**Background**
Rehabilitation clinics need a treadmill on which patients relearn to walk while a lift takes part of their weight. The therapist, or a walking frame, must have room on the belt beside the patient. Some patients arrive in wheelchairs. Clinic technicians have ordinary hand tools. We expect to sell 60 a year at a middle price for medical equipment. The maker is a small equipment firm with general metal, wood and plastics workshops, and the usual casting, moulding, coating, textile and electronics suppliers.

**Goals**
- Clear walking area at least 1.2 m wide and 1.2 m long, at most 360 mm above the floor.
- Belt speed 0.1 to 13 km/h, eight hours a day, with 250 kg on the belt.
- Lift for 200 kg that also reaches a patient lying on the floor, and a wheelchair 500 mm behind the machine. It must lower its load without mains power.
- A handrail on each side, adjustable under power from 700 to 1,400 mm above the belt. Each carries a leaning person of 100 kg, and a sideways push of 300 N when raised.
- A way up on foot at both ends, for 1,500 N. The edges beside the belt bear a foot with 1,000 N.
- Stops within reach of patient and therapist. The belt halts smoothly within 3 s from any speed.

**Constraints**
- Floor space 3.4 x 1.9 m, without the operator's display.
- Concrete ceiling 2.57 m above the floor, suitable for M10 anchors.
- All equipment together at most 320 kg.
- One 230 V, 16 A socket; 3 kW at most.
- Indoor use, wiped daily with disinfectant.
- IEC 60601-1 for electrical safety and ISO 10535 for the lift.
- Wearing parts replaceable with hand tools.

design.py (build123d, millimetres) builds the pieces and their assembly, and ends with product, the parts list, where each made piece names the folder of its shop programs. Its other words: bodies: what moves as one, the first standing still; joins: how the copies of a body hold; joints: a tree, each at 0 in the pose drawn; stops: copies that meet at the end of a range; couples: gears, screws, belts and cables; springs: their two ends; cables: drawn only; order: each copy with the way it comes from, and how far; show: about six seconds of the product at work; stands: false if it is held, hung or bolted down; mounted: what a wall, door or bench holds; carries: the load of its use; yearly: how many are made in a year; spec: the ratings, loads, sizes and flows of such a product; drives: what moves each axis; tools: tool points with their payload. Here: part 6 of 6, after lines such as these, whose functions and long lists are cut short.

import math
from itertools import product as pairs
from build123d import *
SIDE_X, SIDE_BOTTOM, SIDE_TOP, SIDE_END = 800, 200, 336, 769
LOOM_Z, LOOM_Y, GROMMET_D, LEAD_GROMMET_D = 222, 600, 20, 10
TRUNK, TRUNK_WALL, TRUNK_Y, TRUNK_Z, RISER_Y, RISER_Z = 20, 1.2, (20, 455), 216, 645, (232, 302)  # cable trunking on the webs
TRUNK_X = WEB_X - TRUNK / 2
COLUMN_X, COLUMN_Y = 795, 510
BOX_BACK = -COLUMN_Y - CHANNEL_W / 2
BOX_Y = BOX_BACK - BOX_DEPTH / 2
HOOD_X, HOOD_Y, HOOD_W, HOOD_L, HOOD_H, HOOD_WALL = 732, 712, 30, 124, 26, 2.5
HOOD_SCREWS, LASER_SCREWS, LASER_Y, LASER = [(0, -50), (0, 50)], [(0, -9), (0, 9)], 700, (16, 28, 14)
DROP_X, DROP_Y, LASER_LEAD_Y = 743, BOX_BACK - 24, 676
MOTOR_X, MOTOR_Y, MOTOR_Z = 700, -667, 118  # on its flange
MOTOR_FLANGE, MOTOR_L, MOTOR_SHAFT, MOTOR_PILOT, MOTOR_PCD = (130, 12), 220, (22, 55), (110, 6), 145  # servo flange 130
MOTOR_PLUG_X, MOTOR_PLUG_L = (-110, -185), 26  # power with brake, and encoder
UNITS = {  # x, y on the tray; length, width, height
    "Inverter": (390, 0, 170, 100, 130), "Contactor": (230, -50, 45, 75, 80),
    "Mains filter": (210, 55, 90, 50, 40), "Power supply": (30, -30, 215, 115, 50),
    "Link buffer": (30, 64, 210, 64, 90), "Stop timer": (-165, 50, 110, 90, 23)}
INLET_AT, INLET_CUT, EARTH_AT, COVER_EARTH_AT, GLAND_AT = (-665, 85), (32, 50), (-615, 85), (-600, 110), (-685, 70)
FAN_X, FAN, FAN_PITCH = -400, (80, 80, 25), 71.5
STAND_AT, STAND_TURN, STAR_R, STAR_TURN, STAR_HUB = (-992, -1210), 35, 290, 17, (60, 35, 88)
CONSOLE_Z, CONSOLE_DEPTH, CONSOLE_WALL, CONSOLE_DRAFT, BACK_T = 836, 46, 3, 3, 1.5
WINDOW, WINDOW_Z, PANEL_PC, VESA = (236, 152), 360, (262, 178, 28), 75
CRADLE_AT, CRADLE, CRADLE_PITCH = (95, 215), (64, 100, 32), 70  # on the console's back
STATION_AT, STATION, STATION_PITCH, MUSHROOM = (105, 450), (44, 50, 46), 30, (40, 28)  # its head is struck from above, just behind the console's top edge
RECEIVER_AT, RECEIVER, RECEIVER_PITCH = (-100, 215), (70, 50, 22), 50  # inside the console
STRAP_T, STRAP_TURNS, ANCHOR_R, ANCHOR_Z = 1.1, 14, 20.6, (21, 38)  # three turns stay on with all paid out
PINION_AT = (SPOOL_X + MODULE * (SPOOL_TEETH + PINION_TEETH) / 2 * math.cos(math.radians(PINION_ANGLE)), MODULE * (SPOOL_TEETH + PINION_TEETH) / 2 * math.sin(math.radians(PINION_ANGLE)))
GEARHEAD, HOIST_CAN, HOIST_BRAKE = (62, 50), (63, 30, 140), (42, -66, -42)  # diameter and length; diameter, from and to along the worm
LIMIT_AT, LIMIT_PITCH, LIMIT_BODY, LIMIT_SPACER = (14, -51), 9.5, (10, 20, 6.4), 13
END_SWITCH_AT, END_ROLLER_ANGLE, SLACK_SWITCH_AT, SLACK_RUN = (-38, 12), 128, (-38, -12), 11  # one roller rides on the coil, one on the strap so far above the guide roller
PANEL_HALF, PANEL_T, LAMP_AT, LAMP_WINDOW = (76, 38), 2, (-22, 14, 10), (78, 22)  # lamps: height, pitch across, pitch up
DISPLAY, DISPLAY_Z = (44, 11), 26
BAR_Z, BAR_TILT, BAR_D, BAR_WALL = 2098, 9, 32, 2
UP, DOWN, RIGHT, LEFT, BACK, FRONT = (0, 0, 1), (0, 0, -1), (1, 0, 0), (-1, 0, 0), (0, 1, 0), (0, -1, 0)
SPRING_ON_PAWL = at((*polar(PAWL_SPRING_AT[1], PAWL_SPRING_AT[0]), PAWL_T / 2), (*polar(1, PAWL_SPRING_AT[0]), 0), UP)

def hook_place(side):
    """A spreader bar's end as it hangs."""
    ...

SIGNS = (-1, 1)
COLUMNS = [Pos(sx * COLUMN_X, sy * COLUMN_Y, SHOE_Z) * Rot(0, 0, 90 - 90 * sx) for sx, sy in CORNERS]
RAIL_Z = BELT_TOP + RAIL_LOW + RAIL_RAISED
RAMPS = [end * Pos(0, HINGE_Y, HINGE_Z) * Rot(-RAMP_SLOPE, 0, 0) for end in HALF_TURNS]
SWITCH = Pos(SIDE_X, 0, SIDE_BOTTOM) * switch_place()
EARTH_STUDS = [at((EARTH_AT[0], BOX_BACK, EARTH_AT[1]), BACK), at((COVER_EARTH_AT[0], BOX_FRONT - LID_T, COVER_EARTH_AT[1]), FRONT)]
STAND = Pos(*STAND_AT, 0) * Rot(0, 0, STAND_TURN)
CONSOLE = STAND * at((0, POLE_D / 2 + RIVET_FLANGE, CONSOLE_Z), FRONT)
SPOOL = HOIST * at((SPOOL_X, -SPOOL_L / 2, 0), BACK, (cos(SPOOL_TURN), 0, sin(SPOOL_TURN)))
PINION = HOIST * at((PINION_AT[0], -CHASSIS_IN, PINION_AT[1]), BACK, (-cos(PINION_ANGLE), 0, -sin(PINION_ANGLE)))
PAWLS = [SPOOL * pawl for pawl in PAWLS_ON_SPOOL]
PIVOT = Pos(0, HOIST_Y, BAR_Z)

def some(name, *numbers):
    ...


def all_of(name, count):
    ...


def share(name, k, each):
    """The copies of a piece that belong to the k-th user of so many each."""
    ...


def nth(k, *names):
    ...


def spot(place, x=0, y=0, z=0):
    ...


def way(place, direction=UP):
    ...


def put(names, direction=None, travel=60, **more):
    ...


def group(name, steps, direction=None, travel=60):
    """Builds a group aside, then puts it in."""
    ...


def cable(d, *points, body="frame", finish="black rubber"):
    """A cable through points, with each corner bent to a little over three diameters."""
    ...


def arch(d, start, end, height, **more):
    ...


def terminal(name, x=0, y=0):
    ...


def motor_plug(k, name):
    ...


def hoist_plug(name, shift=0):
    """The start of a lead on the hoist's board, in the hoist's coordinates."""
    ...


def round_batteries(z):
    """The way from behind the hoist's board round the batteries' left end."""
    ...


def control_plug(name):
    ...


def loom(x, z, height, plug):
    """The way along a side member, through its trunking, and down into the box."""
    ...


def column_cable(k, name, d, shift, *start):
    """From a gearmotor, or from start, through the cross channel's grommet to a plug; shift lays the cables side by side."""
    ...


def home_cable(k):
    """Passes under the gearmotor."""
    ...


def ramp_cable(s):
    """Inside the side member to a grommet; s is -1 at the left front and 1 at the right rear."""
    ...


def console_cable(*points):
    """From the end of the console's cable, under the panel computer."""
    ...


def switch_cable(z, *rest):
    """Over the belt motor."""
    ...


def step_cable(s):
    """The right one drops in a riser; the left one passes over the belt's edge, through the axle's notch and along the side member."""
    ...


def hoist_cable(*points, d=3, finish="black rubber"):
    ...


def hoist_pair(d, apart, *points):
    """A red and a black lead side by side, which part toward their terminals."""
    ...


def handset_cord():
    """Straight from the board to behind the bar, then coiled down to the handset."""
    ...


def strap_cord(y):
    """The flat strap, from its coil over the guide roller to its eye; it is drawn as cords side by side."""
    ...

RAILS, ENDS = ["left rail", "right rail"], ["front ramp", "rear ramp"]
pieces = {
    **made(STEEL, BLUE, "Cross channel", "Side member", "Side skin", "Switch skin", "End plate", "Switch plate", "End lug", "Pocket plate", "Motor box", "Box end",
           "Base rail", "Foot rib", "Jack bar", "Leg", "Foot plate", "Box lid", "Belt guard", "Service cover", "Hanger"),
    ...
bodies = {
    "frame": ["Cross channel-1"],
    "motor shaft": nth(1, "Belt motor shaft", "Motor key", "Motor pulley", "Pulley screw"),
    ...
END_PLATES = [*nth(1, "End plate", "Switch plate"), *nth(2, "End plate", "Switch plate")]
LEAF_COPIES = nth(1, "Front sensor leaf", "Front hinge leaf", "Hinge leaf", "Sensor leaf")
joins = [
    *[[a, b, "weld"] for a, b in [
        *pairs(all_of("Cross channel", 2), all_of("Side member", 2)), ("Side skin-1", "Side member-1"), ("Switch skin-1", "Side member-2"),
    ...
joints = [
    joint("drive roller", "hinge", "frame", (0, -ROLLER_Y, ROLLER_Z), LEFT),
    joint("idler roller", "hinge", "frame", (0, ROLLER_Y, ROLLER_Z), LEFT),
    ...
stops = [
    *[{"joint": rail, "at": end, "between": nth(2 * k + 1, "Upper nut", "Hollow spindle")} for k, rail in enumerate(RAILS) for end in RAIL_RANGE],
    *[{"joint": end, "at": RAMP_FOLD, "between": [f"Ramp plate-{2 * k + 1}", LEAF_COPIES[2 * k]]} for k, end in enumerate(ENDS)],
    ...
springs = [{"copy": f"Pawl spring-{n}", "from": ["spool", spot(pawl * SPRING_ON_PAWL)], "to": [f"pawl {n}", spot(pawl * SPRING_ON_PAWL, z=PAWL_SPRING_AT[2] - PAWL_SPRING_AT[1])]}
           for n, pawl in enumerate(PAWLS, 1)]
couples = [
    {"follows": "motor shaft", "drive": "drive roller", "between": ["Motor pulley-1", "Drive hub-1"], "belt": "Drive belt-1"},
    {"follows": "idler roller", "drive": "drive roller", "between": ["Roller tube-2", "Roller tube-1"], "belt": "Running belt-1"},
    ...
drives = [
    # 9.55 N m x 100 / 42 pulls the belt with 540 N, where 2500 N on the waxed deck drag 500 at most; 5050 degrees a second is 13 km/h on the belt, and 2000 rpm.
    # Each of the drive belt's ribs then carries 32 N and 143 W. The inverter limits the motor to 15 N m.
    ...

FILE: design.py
# Rails:
#   230 V 16 A  fused inlet > rocker switch > filter > inverter, and filter > power supply.
#               Earth: inlet > stud on the box > filter > inverter > motor, and stud > service cover; the ring lugs between the nuts are left off
#   24 V 25 A   power supply > control board (1.8 A, fuse 3 A), > link buffer > stop timer, inverter's logic and brake (1.2 A),
#               and by two leads of 4 mm2 > contactor > four motor boards (each measures its current, cuts off at 5.7 A, and has a fuse of 7 A).
#   24 V 12 A   two hoist batteries in series, each with a fuse of 15 A on its plus tab > the hoist board's main relay > its bridge (which measures its current), and > the lowering button.
#   24 V 1 A    batteries > fuse of 1 A on the hoist board > handset's cord > its stop button > keys > main relay's coil and logic.
#   27.6 V 0.5 A  console cable > charging cradle > the parked handset's contacts > its cord > that fuse > batteries.
# Belt motor, its brake and its encoder: inverter, by two cables to its plugs.
# Column gearmotors, their Hall sensors and home switches: one motor board each. The bus cable feeds their logic, so that they count on through a stop.
# Stop loop, on the control board: the station on the console, the receiver of the patient's and the therapist's pendants (a button, a fall, or a lost signal), two side buttons and two ramp switches.
# When it opens, the contactor cuts the columns at once, and the inverter slows the belt at 1.5 m/s2, for 2.4 s at most; after 3 s the stop timer takes its torque and lets the brake fall in.
# If the mains fail with 250 kg on the belt, the link buffer's 330 J carry that ramp only from 5 km/h; from 13 km/h they last for 0.66 m, too short even for 3.5 m/s2.
# Step sensors, laser sensors, fan, console, inverter and motor boards: control board.
# Hoist gearmotor, brake, Hall sensors, limit switch, lamps, display and handset: the hoist board. It draws nothing at rest, and the handset's stop takes it off the batteries.
# End switch and slack switch lie in series behind the down key and the lowering button's third pole, and drop the main relay.
# That button's other poles take the motor off the bridge and put it on the main relay, and the brake too, through a diode at its terminals; the logic counts on.
# With flat batteries, a hex key in the worm lowers the load.
INLET_BACK = (INLET_AT[0], BOX_BACK - 30, INLET_AT[1])
INVERTER_FRONT, MOTOR_FRONT = BOX_Y - UNITS["Inverter"][3] / 2, MOTOR_Y - MOTOR_FLANGE[0] / 2 - MOTOR_PLUG_L
POLE_FOOT, FILTER_EARTH = spot(STAND, 8, 0, 4), terminal("Mains filter", 10, 15)
cables = [
    switch_cable(3.1, (INLET_AT[0], -LOOM_Y, 200), (INLET_AT[0], -650, 160), (INLET_AT[0], -650, 95), (*INLET_BACK[:2], 95)),
    switch_cable(-3.1, (160, -LOOM_Y, 194), (*terminal("Mains filter", 30)[:2], 160), terminal("Mains filter", 30)),
    cable(3, (*INLET_BACK[:2], 72), (INLET_AT[0], -615, 72), (EARTH_AT[0], -615, EARTH_AT[1]), (EARTH_AT[0], BOX_BACK - 16, EARTH_AT[1]), finish="green rubber"),
    cable(3, spot(EARTH_STUDS[0], z=-16), (EARTH_AT[0], -606, EARTH_AT[1]), (EARTH_AT[0], -606, 135), (FILTER_EARTH[0], -606, 135), (*FILTER_EARTH[:2], 135), FILTER_EARTH, finish="green rubber"),
    arch(3, FILTER_EARTH, terminal("Inverter", -65, 35), 186, finish="green rubber"),
    cable(3, spot(EARTH_STUDS[0], z=-16), (EARTH_AT[0], -640, EARTH_AT[1]), (EARTH_AT[0], -720, 180), spot(EARTH_STUDS[1], z=-50), spot(EARTH_STUDS[1], z=-16), finish="green rubber"),
    cable(3.2, control_plug("fan"), (*control_plug("fan")[:2], 105), (FAN_X + 70, -610, 105), (FAN_X + 70, BOX_BACK - 14, 105), (FAN_X + FAN[0] / 2, BOX_BACK - 14, 105)),
    arch(6, terminal("Mains filter", -32), terminal("Power supply", 90, 20), 125),
    arch(6, terminal("Mains filter", -10), terminal("Inverter", -65, -30), 201),
    arch(6, terminal("Link buffer", 90, 15), terminal("Inverter", -40, 35), 194),
    arch(4, terminal("Power supply", 60, 40), terminal("Link buffer", 60, -10), 148, finish="red rubber"),
    arch(3, terminal("Link buffer", -90, -10), terminal("Stop timer", 40, 10), 142, finish="red rubber"),
    arch(3, control_plug("timer"), terminal("Stop timer", -40, -20), 78),
    arch(3, terminal("Stop timer", 40, -35), terminal("Inverter", -50, -10), 183),
    *[arch(4.4, terminal("Power supply", 90, -35 - y), terminal("Contactor", -12, -25 - y), 145, finish=f"{colour} rubber") for y, colour in ((0, "red"), (8, "black"))],
    *[cable(d, (x, INVERTER_FRONT, z), (x, y, z), (MOTOR_X + plug, y, MOTOR_Z), (MOTOR_X + plug, MOTOR_FRONT, MOTOR_Z))
      for (d, x, y, z), plug in zip(((8, 310, -800, 120), (5, 335, -782, 150)), MOTOR_PLUG_X)],
    arch(4, terminal("Power supply", -90, -20), control_plug("supply"), 115, finish="red rubber"),
    *[arch(5, terminal("Contactor", -12, -10 + 8 * k), motor_plug(k, "supply"), 150 + 6 * k, finish="red rubber") for k in range(4)],
    arch(3, control_plug("coil"), terminal("Contactor", 12, 5), 138),
    arch(3, control_plug("inverter"), terminal("Inverter", -65, 10), 190),
    *[arch(3, a, b, 85) for a, b in zip([control_plug("bus"), *(motor_plug(k, "bus") for k in (2, 3, 1))], [motor_plug(k, "bus") for k in (2, 3, 1, 0)])],
    *[column_cable(k, *lead) for k in range(4) for lead in (("motor", 5, (1, -2, -2)), ("signals", 3.2, (1, 2.2, 2.2)))],
    *[home_cable(k) for k in range(4)],
    *[ramp_cable(s) for s in SIGNS],
    *[cable(4, (s * (SIDE_X - 26), 0, LOOM_Z), (s * TRUNK_X, 0, LOOM_Z), *loom(s * TRUNK_X, LOOM_Z, 160, control_plug("stop"))) for s in SIGNS],
    *[step_cable(s) for s in SIGNS],
    *[cable(3, (HOOD_X, s * (LASER_Y - LASER[1] / 2), 350), (HOOD_X, s * (LASER_LEAD_Y - 1), 350), (HOOD_X, s * LASER_LEAD_Y, 326),
            (DROP_X, s * (RISER_Y - 2), 316), (DROP_X, s * (RISER_Y - 2), TRUNK_Z - 2), *loom(DROP_X, TRUNK_Z - 2, 155, control_plug("lasers"))) for s in SIGNS],
    cable(6, control_plug("console"), (*control_plug("console")[:2], 120), (GLAND_AT[0], -730, 120), (GLAND_AT[0], -790, GLAND_AT[1]), (GLAND_AT[0], -900, GLAND_AT[1]),
          (GLAND_AT[0], -970, 4), (-735, -1115, 4), POLE_FOOT, (*POLE_FOOT[:2], CONSOLE_Z + WINDOW_Z - PANEL_PC[1] / 2)),
    console_cable((CRADLE_AT[0] - 30, CRADLE_AT[1], 17), (*CRADLE_AT, 17), (*CRADLE_AT, -BACK_T)),
    console_cable((145, WINDOW_Z - 107, 37), (145, STATION_AT[1], 10), (*STATION_AT, 10), (*STATION_AT, -BACK_T)),
    console_cable((-20, WINDOW_Z - 107, 38), (RECEIVER_AT[0], WINDOW_Z - 107, 38), (*RECEIVER_AT, 38), (*RECEIVER_AT, RECEIVER[2])),
    hoist_cable((-68, 47.5, 39), (-68, 47.5, 50), (30, 47.5, 50), (45, 47.5, 43), (61, 47.5, 43), finish="blue rubber"),
    hoist_cable((-68, 75.5, 42), (-68, 97, 42), (-64, 114, 23), *hoist_plug("battery", -2.5)[::-1], finish="red rubber"),
    hoist_cable((68, 69.5, 39), (68, 69.5, 50), (30, 88, 50), (0, 110, 36), *hoist_plug("battery", 2.5)[::-1]),
    *hoist_pair(2.8, (6, 0, 0), *hoist_plug("motor"), (0, 119, 14), (-45, 119, 14), *round_batteries(20), (-86, 8, 0), (-54, 8, -14), (-54, 8, -40)),
    *hoist_pair(2.8, (6, 0, 0), *hoist_plug("supply"), (-30, 113, 30), (-60, 108, 30), *round_batteries(27), (-94, 0, 0), (-54, 0, -20), (-54, 0, -40)),
    *hoist_pair(1.6, (10, 0, 0), *hoist_plug("brake"), (0, 119, -18), (-45, 119, -18), *round_batteries(-20), (-80, -6, -27), (-54, -6, -27), (-54, -6, -40)),
    *hoist_pair(1.6, (6, 0, 0), *hoist_plug("down", 3), *round_batteries(-14), (-80, 13, -30), (-54, 13, -30), (-54, 13, -40)),
    hoist_cable(*hoist_plug("down", -2), *round_batteries(12), (-80, 15, 12), (END_SWITCH_AT[0] - LIMIT_BODY[0] / 2, 15, END_SWITCH_AT[1]), d=2.4),
    hoist_cable(*[(x - LIMIT_BODY[0] / 2 - out, 15, z - 4) for (x, z), outs in ((END_SWITCH_AT, (0, 9)), (SLACK_SWITCH_AT, (9, 0))) for out in outs], d=2.4),
    *hoist_pair(2.8, (0, 8, 0), (-52, -15, -47), (-52, -24, -47), (-72, -27, -47), (-72, -50, -44), (-40, -66, -33), (PINION_AT[0] + HOIST_CAN[1], -66, -33)),
    *hoist_pair(1.6, (8, 0, 0), (-54, -11, -40), (-54, -11, -33), (-80, -18, -34), (-88, -50, -37), (-88, -66, -38), (-88, -66, -30.5)),
    *hoist_pair(1.6, (0, -20, 0), *hoist_plug("signals", 7), (45, 98, -43), (72, 56, -48), (88, 0, -24), (108, 0, -22)),
    hoist_cable((108, 22, LAMP_AT[0]), (98, 22, LAMP_AT[0]), (98, 16, DISPLAY_Z), (108, 16, DISPLAY_Z), d=2.4),
    *hoist_pair(1.6, (0, 0, 8), *hoist_plug("signals", -7), (25, 96, -46), (62, 56, -54), (60, 15, -54), (LIMIT_AT[0] + LIMIT_BODY[0] / 2, 15, LIMIT_AT[1])),
    hoist_cable(*hoist_plug("signals", 1), (38, 114, -30), (60, 98, -39), (84, 56, -41), (84, -10, -42), (80, -30, -33), (80, -43.7, -25.8), d=3.2, finish="grey rubber"),
    handset_cord(),
    *[strap_cord(STRAP_T * k) for k in range(-15, 16)],
]


def column_steps(k):
    """One column, built aside from its screw set outward."""
    n, out, nuts = k + 1, way(COLUMNS[k], RIGHT), share("Shoe nut", k, 4)
    one = lambda *names: nth(n, *names)
    wrap = lambda name: put(one(name), in_place="wound")
    return [
        *group(f"foot {n}", [put(one("Shoe")), put(nuts[:2], way(COLUMNS[k], BACK), 20), put(nuts[2:], way(COLUMNS[k], FRONT), 20), put(one("Shoe end"), out),
                             *group(f"outer tube {n}", [put(one("Outer tube")), put(one("Key strip"), UP, 700)], UP)]),
        *group(f"stages {n}", [
            put(one("Spindle", "Lower nut", "Hollow spindle", "Upper nut")),
            *group(f"middle plug {n}", [put(one("Middle plug")), put(one("Home magnet"), DOWN), wrap("Middle ring shim"), wrap("Middle glide ring")], UP, 620),
            *group(f"inner plug {n}", [put(one("Inner plug")), wrap("Inner ring shim"), wrap("Inner glide ring")], UP, 400),
            *group(f"inner tube {n}", [put(one("Inner tube")), put(one("Top plug"), UP)], UP, 400), put(one("Inner pin"), out),
            put(one("Middle tube"), UP, 850), put(one("Middle pin"), out), *group(f"middle bush {n}", [put(one("Middle bush")), wrap("Middle bush shim")], UP, 250),
            *group(f"seat {n}", [put(one("Bearing seat")), put(one("Spindle bearing outer", "Spindle bearing inner"), DOWN)], DOWN),
            put(one("Spindle clip"), way(COLUMNS[k], LEFT), 40)], UP, 750),
        put(one("Home switch"), DOWN), put(one("Home switch nut"), DOWN),
        put(one("Column gearmotor", "Column output"), DOWN), put(share("Gearmotor screw", k, 3), DOWN),
        *group(f"outer bush {n}", [put(one("Outer bush")), wrap("Outer bush shim")], UP, 450)]


def roller_steps(n, caps):
    return [
        *group(f"shell {n}", [put(f"Roller tube-{n}"), put(caps[0], LEFT), put(caps[1], RIGHT)]),
        *group(f"axle {n}", [put(f"Axle tube-{n}"), put(f"Journal-{n}", LEFT), put(f"Journal-{n + 2}", RIGHT)], RIGHT, 1600),
        *[step for m, side in ((n, LEFT), (n + 2, RIGHT)) for step in (put(nth(m, "Roller bearing outer", "Roller bearing inner"), side, 90), put(f"Axle spacer-{m}", side, 90), put(f"Axle shim-{m}", side, 90))]]


def leaf_steps(m, sensor):
    """sensor: the number of the laser sensor that it carries, or 0."""
    steps = [put(LEAF_COPIES[m]), put(share("Leaf knuckle", m, 2), FRONT if m < 2 else BACK)]
    if sensor:
        steps += [put(f"Lead grommet-{sensor}", DOWN), put(f"Laser sensor-{sensor}", UP), put(share("Laser screw", sensor - 1, 2), DOWN),
                  put(f"Sensor hood-{sensor}", UP), put(share("Hood screw", sensor - 1, 2), DOWN)]
    return steps


def ramp_steps(k):
    up, down = way(RAMPS[k]), way(RAMPS[k], DOWN)
    return [
        put(f"Ramp-{k + 1}"), put(nth(k + 1, "Ramp magnet", "Nip bar"), down), put(share("Nip screw", k, 6), down),
        *group(f"beam {k + 1}", [put(f"Ramp beam-{k + 1}"), put(share("Beam cleat", k, 2), up)], down, 100), put(share("Beam screw", k, 6), down, 100),
        *[step for m in (2 * k, 2 * k + 1) for step in group(f"ramp plate {m + 1}", [put(f"Ramp plate-{m + 1}"), put(share("Ramp knuckle", m, 2), way(RAMPS[k], FRONT))], up)],
        put(share("Ramp bolt", k, 10), up), put(share("Ramp nut", k, 10), down), put(share("Ramp handle", k, 2), down), put(share("Handle screw", k, 4), down)]


AHEAD, BEHIND = way(CONSOLE), way(CONSOLE, DOWN)
order = [
    *group("frame", [
        put("Cross channel-1"),
        *[step for k in (0, 1) for step in group(f"side {k + 1}", [put(f"Side member-{k + 1}"), put(share("Clinch nut", k, 8) + share("Floating nut", k, 4), DOWN, 20)], UP)],
        *group("rear channel", [put("Cross channel-2"), *[step for n in (1, 2) for step in group(f"leg {n}", [put(f"Leg-{n}"), put(f"Sleeve-{n}", DOWN), put(f"Foot plate-{n}", DOWN)], DOWN, 100)]], DOWN),
        *group("box", [put("Motor box-1"), put("Base rail-1", LEFT, 100), put("Base rail-2", RIGHT, 270), put("Jack bar-1", UP, 200), put("Base rail-3", RIGHT, 120), put("Base rail-4", RIGHT, 100),
                       put("Foot rib-1", LEFT), put("Foot rib-2", RIGHT), put("Box end-1", LEFT), put("Box end-2", RIGHT)], DOWN),
        put(all_of("Pocket plate", 4), UP), put("Side skin-1", LEFT), put("Switch skin-1", RIGHT),
        put(END_PLATES[:2], UP, 170), put(END_PLATES[2:], BACK), put(all_of("End lug", 4), UP)]),
    *[step for n in (1, 2, 3, 4) for step in group(f"levelling foot {n}", [put(f"Levelling foot-{n}"), put(f"Foot nut-{n}", UP)], DOWN)],
    *[step for n, inward, outward in ((1, RIGHT, LEFT), (2, LEFT, RIGHT)) for step in (
        put(nth(n, "Transport wheel", "Wheel hub"), inward), put(f"Wheel bolt-{n}", inward, 100), put(f"Wheel nut-{n}", outward))],
    put(all_of("Grommet", 4), DOWN, 30),
    *[step for k in range(4) for step in group(f"column {k + 1}", column_steps(k), DOWN, 1200)],
    put([f"Shoe screw-{n}" for n in (3, 4, 7, 8, 9, 10, 13, 14)], FRONT, 20), put([f"Shoe screw-{n}" for n in (1, 2, 5, 6, 11, 12, 15, 16)], BACK, 20),
    put("Jack nut-1", UP, 300), put("Jack screw-1", FRONT),
    *group("motor slide", [put("Motor plate-1"), put("Motor stand-1", UP)], UP, 350),
    put(all_of("Slide bush", 2), UP, 350), put(all_of("Plate washer", 4), UP, 350), put(all_of("Plate screw", 4), UP, 350),
    *group("tray", [put("Tray-1"), put(all_of("Standoff", 20), DOWN), put(["Control board-1", *all_of("Motor board", 4)], UP), put(all_of("Board screw", 20), UP),
                    put(nth(1, *UNITS), UP), put(all_of("Unit screw", 12), UP, 150)], UP, 350),
    put(all_of("Tray screw", 4), UP, 350), put(["Mains inlet-1", "Earth stud-1"], BACK), put("Earth nut-1", FRONT, 20), put("Earth nut-2", FRONT, 20),
    put("Fan-1", FRONT, 20), put(all_of("Fan screw", 4), BACK, 30), put("Gland-1", FRONT), put("Gland nut-1", BACK, 20),
    put([*some("Grommet", 5, 6), "Stop button-2", *some("Trunking", 1, 2)], RIGHT),
    put([*some("Grommet", 7, 8, 9), "Stop button-1", *some("Trunking", 3, 4)], LEFT), put("Mains switch-1", way(SWITCH)),
    *[put(f"{name}-{n}", end) for name in ("Ramp switch", "Ramp switch nut") for n, end in ((1, FRONT), (2, BACK))],
    *group("lid", [put("Box lid-1"), put("Belt guard-1", UP)], UP, 150), put(all_of("Lid screw", 6), UP), put(all_of("Riser", 2), LEFT),
    *group("deck", [
        put("Deck board-1"),
        *[step for k in range(4) for step in group(f"bearer {k + 1}", [
            put(f"Bearer-{k + 1}"), put(f"Hanger-{2 * k + 1}", LEFT), put(f"Hanger-{2 * k + 2}", RIGHT), put(share("Rivet nut", k, 2), UP),
            put(share("Cushion", k, 2) + share("Cushion", k + 4, 2), UP)], DOWN, 100)],
        put(all_of("Deck screw", 8), UP)], UP, 150),
    {"group": "drive roller", "steps": roller_steps(1, ["Roller cap-1", "Drive hub-1"])}, put("@drive roller", path=[[0, 4, 0], [0, 0, 150]]),
    {"group": "idler roller", "steps": roller_steps(2, some("Roller cap", 2, 3))}, put("@idler roller", path=[[0, -4, 0], [0, 0, 150]]),
    put("Running belt-1", in_place="threaded"), put("Drive belt-1", in_place="threaded"), put(all_of("Hanger screw", 8), UP),
    # With its slide pushed forward, the motor goes in by the service window, and its pulley into the slack belt, in sight through the stand's bore.
    {"group": "motor", "steps": [put(["Belt motor-1", "Belt motor shaft-1"]), put("Motor key-1", UP), put("Motor pulley-1", RIGHT), put("Pulley screw-1", UP)]},
    put("@motor", path=[[-122, 0, 0], [0, -300, 0]]), put(all_of("Motor screw", 4), LEFT, MOTOR_L + 10),
    *group("service cover", [put("Service cover-1"), put("Earth stud-2", FRONT), put("Earth nut-3", BACK), put("Earth nut-4", BACK)], FRONT), put(all_of("Service screw", 8), FRONT),
    put(all_of("Tread plate", 2), UP), put(all_of("Tread screw", 12), UP),
    *[step for numbers, end in (((1, 3), FRONT), ((2, 4), BACK)) for step in (put(some("Take-up washer", *numbers), end, 30), put(some("Take-up bolt", *numbers), end, 90))],
    *[step for m, sensor in enumerate((1, 0, 0, 2)) for step in group(f"leaf {m + 1}", leaf_steps(m, sensor), UP)],
    put(all_of("Cover screw", 8), UP),
    *group("left cover", [put("Side cover-1"), put("Step sensor-1", LEFT, 10)], UP, 950),
    *group("right cover", [put("Sensor cover-1"), put("Step sensor-2", RIGHT, 10)], UP, 950), put(all_of("Trim screw", 14), UP),
    put(all_of("Top plate", 4), UP), put(all_of("Top screw", 8), UP),
    *[step for k in (0, 1) for step in group(f"handrail {k + 1}", [put(f"Handrail-{k + 1}"), put(share("Rail post", k, 4), DOWN), put(share("Rail cap", k, 2), DOWN)], UP)],
    put(all_of("Post screw", 8), DOWN, 30),
    *[step for k in (0, 1) for step in group(ENDS[k], ramp_steps(k), (FRONT, BACK)[k])],
    put(some("Hinge pin", 1, 4), RIGHT, 130), put(some("Hinge pin", 2, 3), LEFT, 130), put(all_of("Hinge clip", 8), UP, 30),
    *group("stand", [
        put("Star base-1"), *group("pole", [put("Pole-1"), put(some("Rivet nut", 9, 10), BEHIND)], UP), put("Pole screw-1", way(STAND * Rot(0, 0, STAR_TURN), LEFT), 30),
        put("Console back-1", BEHIND), put(all_of("Pole bolt", 2), BEHIND), put(nth(1, "Stop station", "Charging cradle"), BEHIND), put(all_of("Cradle screw", 2) + all_of("Station screw", 2), AHEAD),
        put("Stop receiver-1", AHEAD), put(all_of("Receiver screw", 2), BEHIND),
        put(["Panel computer-1", "Screen-1"], AHEAD), put(all_of("Computer screw", 4), BEHIND),
        *group("console shell", [put("Console shell-1"), put(all_of("Console boss", 4), BEHIND)], AHEAD), put(all_of("Console screw", 4), BEHIND)], LEFT, 400),
    *group("ceiling rail", [put("Ceiling rail-1"), put(all_of("Ceiling bracket", 2), UP), put(all_of("Bracket screw", 4), UP)], UP),
    *group("hoist", [
        *group("chassis", [put("Chassis top-1"), put("Stem-1", DOWN), put("Motor side plate-1", FRONT), put("Battery side plate-1", BACK)]),
        # The catch ring is laid round the pawls and slides in with the spool.
        *group("spool", [put("Spool-1"), put(nth(1, "Spool bearing outer", "Spool bearing inner"), FRONT), put("Spool spacer-1", BACK),
                         put(nth(2, "Spool bearing outer", "Spool bearing inner"), BACK),
                         put(all_of("Anchor screw", 2), way(SPOOL, FRONT)), put("Strap coil-1", in_place="wound"),
                         *[put(f"{name}-{n}", way(pawl * SPRING_ON_PAWL), 30) for n, pawl in enumerate(PAWLS, 1) for name in ("Pawl spring", "Pawl")],
                         put(all_of("Pawl pin", 2), BACK), put("Spool shim-1", FRONT), put("Spool shim-2", BACK), put("Catch ring-1", BACK)], RIGHT, 130),
        put(all_of("Catch screw", 4), BACK), put(all_of("Limit spacer", 2), FRONT, 20), put("Limit switch-1", DOWN, 40), put(all_of("Switch screw", 2), BACK),
        put(all_of("Switch spacer", 4), LEFT), put(nth(1, "End switch", "Slack switch"), LEFT), put(all_of("Strap switch screw", 4), BACK),
        *group("guide roller", [put("Guide roller-1"), put("Needle bearing-1", FRONT), put("Needle bearing-2", BACK)], DOWN, 40), put(all_of("Roller spacer", 2), DOWN, 40),
        put(["Spool shaft-1", "Guide pin-1"], BACK, 90), put("Shaft clip-1", UP, 30), put("Pin clip-1", DOWN, 30),
        *group("hoist motor", [put(["Hoist gearmotor-1", "Hoist output-1"]), *group("pinion", [put("Pinion-1"), put("Pinion key-1", way(PINION, RIGHT), 10)], BACK),
                               put("Pinion clip-1", way(PINION, LEFT), 20)], FRONT),
        put(all_of("Hoist motor screw", 3), FRONT), put("Battery-1", BACK), put("Battery-2", BACK),
        *group("battery strap", [put("Battery strap-1"), put(share("Standoff", 5, 4), FRONT), put("Hoist board-1", BACK), put(share("Board screw", 5, 4), BACK)], BACK),
        put(all_of("Battery screw", 4), BACK), put(all_of("Battery fuse", 2), UP, 20), put("Upper shell-1", UP, 80), put(some("Shell screw", 1, 2), UP), put("Band-1", DOWN, 90),
        put("Lower shell-1", DOWN, 80), put(nth(1, "Lowering button", "Cord bush"), DOWN), put(some("Shell screw", 3, 4, 5, 6), DOWN),
        *group("display", [put("Shell panel-1"), put("Charge display-1", LEFT)], RIGHT), *group("lamps", [put("Lamp panel-1"), put("Lamp module-1", LEFT)], RIGHT),
        *group("trolley", [
            put("Trolley block-1"), put("Trolley eye-1", DOWN), put("Eye nut-1", UP), put(all_of("Trolley axle", 2), RIGHT),
            *[step for n, side in enumerate((LEFT, LEFT, RIGHT, RIGHT), 1) for step in group(f"trolley wheel {n}", [
                put(f"Trolley wheel-{n}"), put(nth(n, "Trolley bearing outer", "Trolley bearing inner"), side)], side)],
            put(all_of("Trolley clip", 4), path=[[0, 0, 4.5]]), put(all_of("Guide spacer", 2), DOWN),
            *[put(nth(n, "Guide bearing outer", "Guide bearing inner"), DOWN) for n in (1, 2)], put(all_of("Guide screw", 2), DOWN)], UP),
        put("Sway pin-1", BACK, 40), put(all_of("Sway clip", 2), LEFT, 30)], FRONT, 1700),
    *[step for n, end in ((1, FRONT), (2, BACK)) for step in group(f"buffer {n}", [put(f"Buffer sleeve-{n}"), put(f"End buffer-{n}", RIGHT)], end, 80)],
    put(all_of("Buffer bolt", 2), RIGHT, 90), put(all_of("Buffer nut", 2), LEFT),
    *group("spreader", [
        put("Fork-1"), put("Swivel pin-1", DOWN), *group("link", [put("Strap link-1"), put("Swivel bush-1", UP)], UP),
        put("Swivel washer-1", UP), put("Castle nut-1", UP), put("Castle pin-1", RIGHT, 30),
        *group("bar", [put("Spreader bar-1"), *[step for n, s in enumerate(SIGNS, 1) for step in (put(f"Bar plug-{n}", way(hook_place(s))), put(f"Hook-{n}", way(hook_place(s))))],
                       put("Sleeve-4", FRONT), put("Bar washer-1", FRONT), put("Bar washer-2", BACK), put("Bar pad-1", in_place="wound")], DOWN),
        *group("eye", [put("Sleeve-3"), put("Strap eye-1", FRONT)], UP), put(all_of("Cross bolt", 2), FRONT, 70), put(all_of("Cross nut", 2), BACK)], DOWN),
    # The harness is sewn whole on the bench, and hung on by threading the shoulder straps through its adjusters.
    *group("harness", [
        put("Vest-1"), put("Flap binding-1", FRONT), put("Binding-1", DOWN), put(all_of("Top binding", 4), UP), put("Armhole binding-1", LEFT), put("Armhole binding-2", RIGHT),
        put(all_of("Buckle", 2), FRONT), put(all_of("Vest belt", 2), in_place="threaded"), put(some("Leg strap", 1, 3), FRONT), put(some("Leg strap", 2, 4), BACK),
        *[step for n, side in ((1, LEFT), (2, RIGHT)) for step in group(f"cuff {n}", [
            put(f"Cuff-{n}"), put(f"Cuff binding-{2 * n - 1}", DOWN), put(f"Cuff binding-{2 * n}", UP), put(f"Buckle-{n + 2}", side), put(f"Cuff belt-{n}", in_place="threaded")], side, 220)],
        *[step for n in (1, 2, 3, 4) for step in group(f"adjuster {n}", [put(f"Adjuster-{n}"), put(f"Shoulder tab-{n}", in_place="threaded")], FRONT if n % 2 else BACK)],
        put("Handset-1", UP), put("Stop pendant-1", path=[[0, 0, -44], [-40, 0, 0]]), put("Stop pendant-2", path=[[0, 0, -44], [40, 0, 0]])], DOWN, 120),
    put("Left shoulder strap-1", in_place="threaded"), put("Right shoulder strap-1", in_place="threaded"), put(some("Strap loop", 1, 3), FRONT), put(some("Strap loop", 2, 4), BACK),
]

product = {
    "name": "Wide-belt gait rehabilitation treadmill with ceiling hoist",
    "yearly": 60,
    "pieces": pieces, "bodies": bodies, "joins": joins, "joints": joints, "stops": stops, "springs": springs, "couples": couples, "drives": drives, "cables": cables, "order": order,
    "stands": False, "mounted": [*all_of("Ceiling bracket", 2), *all_of("Levelling foot", 4), "Star base-1"],
    "tools": [{"on": "Spreader bar-1", "at": spot(PIVOT), "payload_kg": 200},
              *[{"on": f"Handrail-{n}", "at": [s * COLUMN_X, 0, RAIL_Z], "payload_kg": 100} for n, s in enumerate(SIGNS, 1)]],
    "carries": [{"on": ["Deck board-1"], "newtons": 2500}, {"on": all_of("Hook", 2), "newtons": 2000}, {"on": ["Handrail-1"], "newtons": 1000},
                {"on": ["Ramp-1"], "newtons": 1500}, {"on": ["Side cover-1"], "newtons": 1000}],
    "show": [
        {"move": {"left rail": -300, "right rail": -300, "trolley": -700, "spool": 400}, "seconds": 1.5},
        {"move": {"left rail": 220, "right rail": 220, "trolley": 0, "spool": 0, "swivel": 25, "tilt": -BAR_TILT}, "seconds": 1.8},
        {"move": {"drive roller": 1800, "swivel": -10, "left rail": 0, "right rail": 0, "trolley": 120}, "seconds": 1.5, "steady": True},
        {"move": {"drive roller": 3600, "swivel": 0, "tilt": 0, "trolley": 0}, "seconds": 1.5, "steady": True}],
    "spec": {"grams": 283000, "volts": 230, "watts": 3000},
}
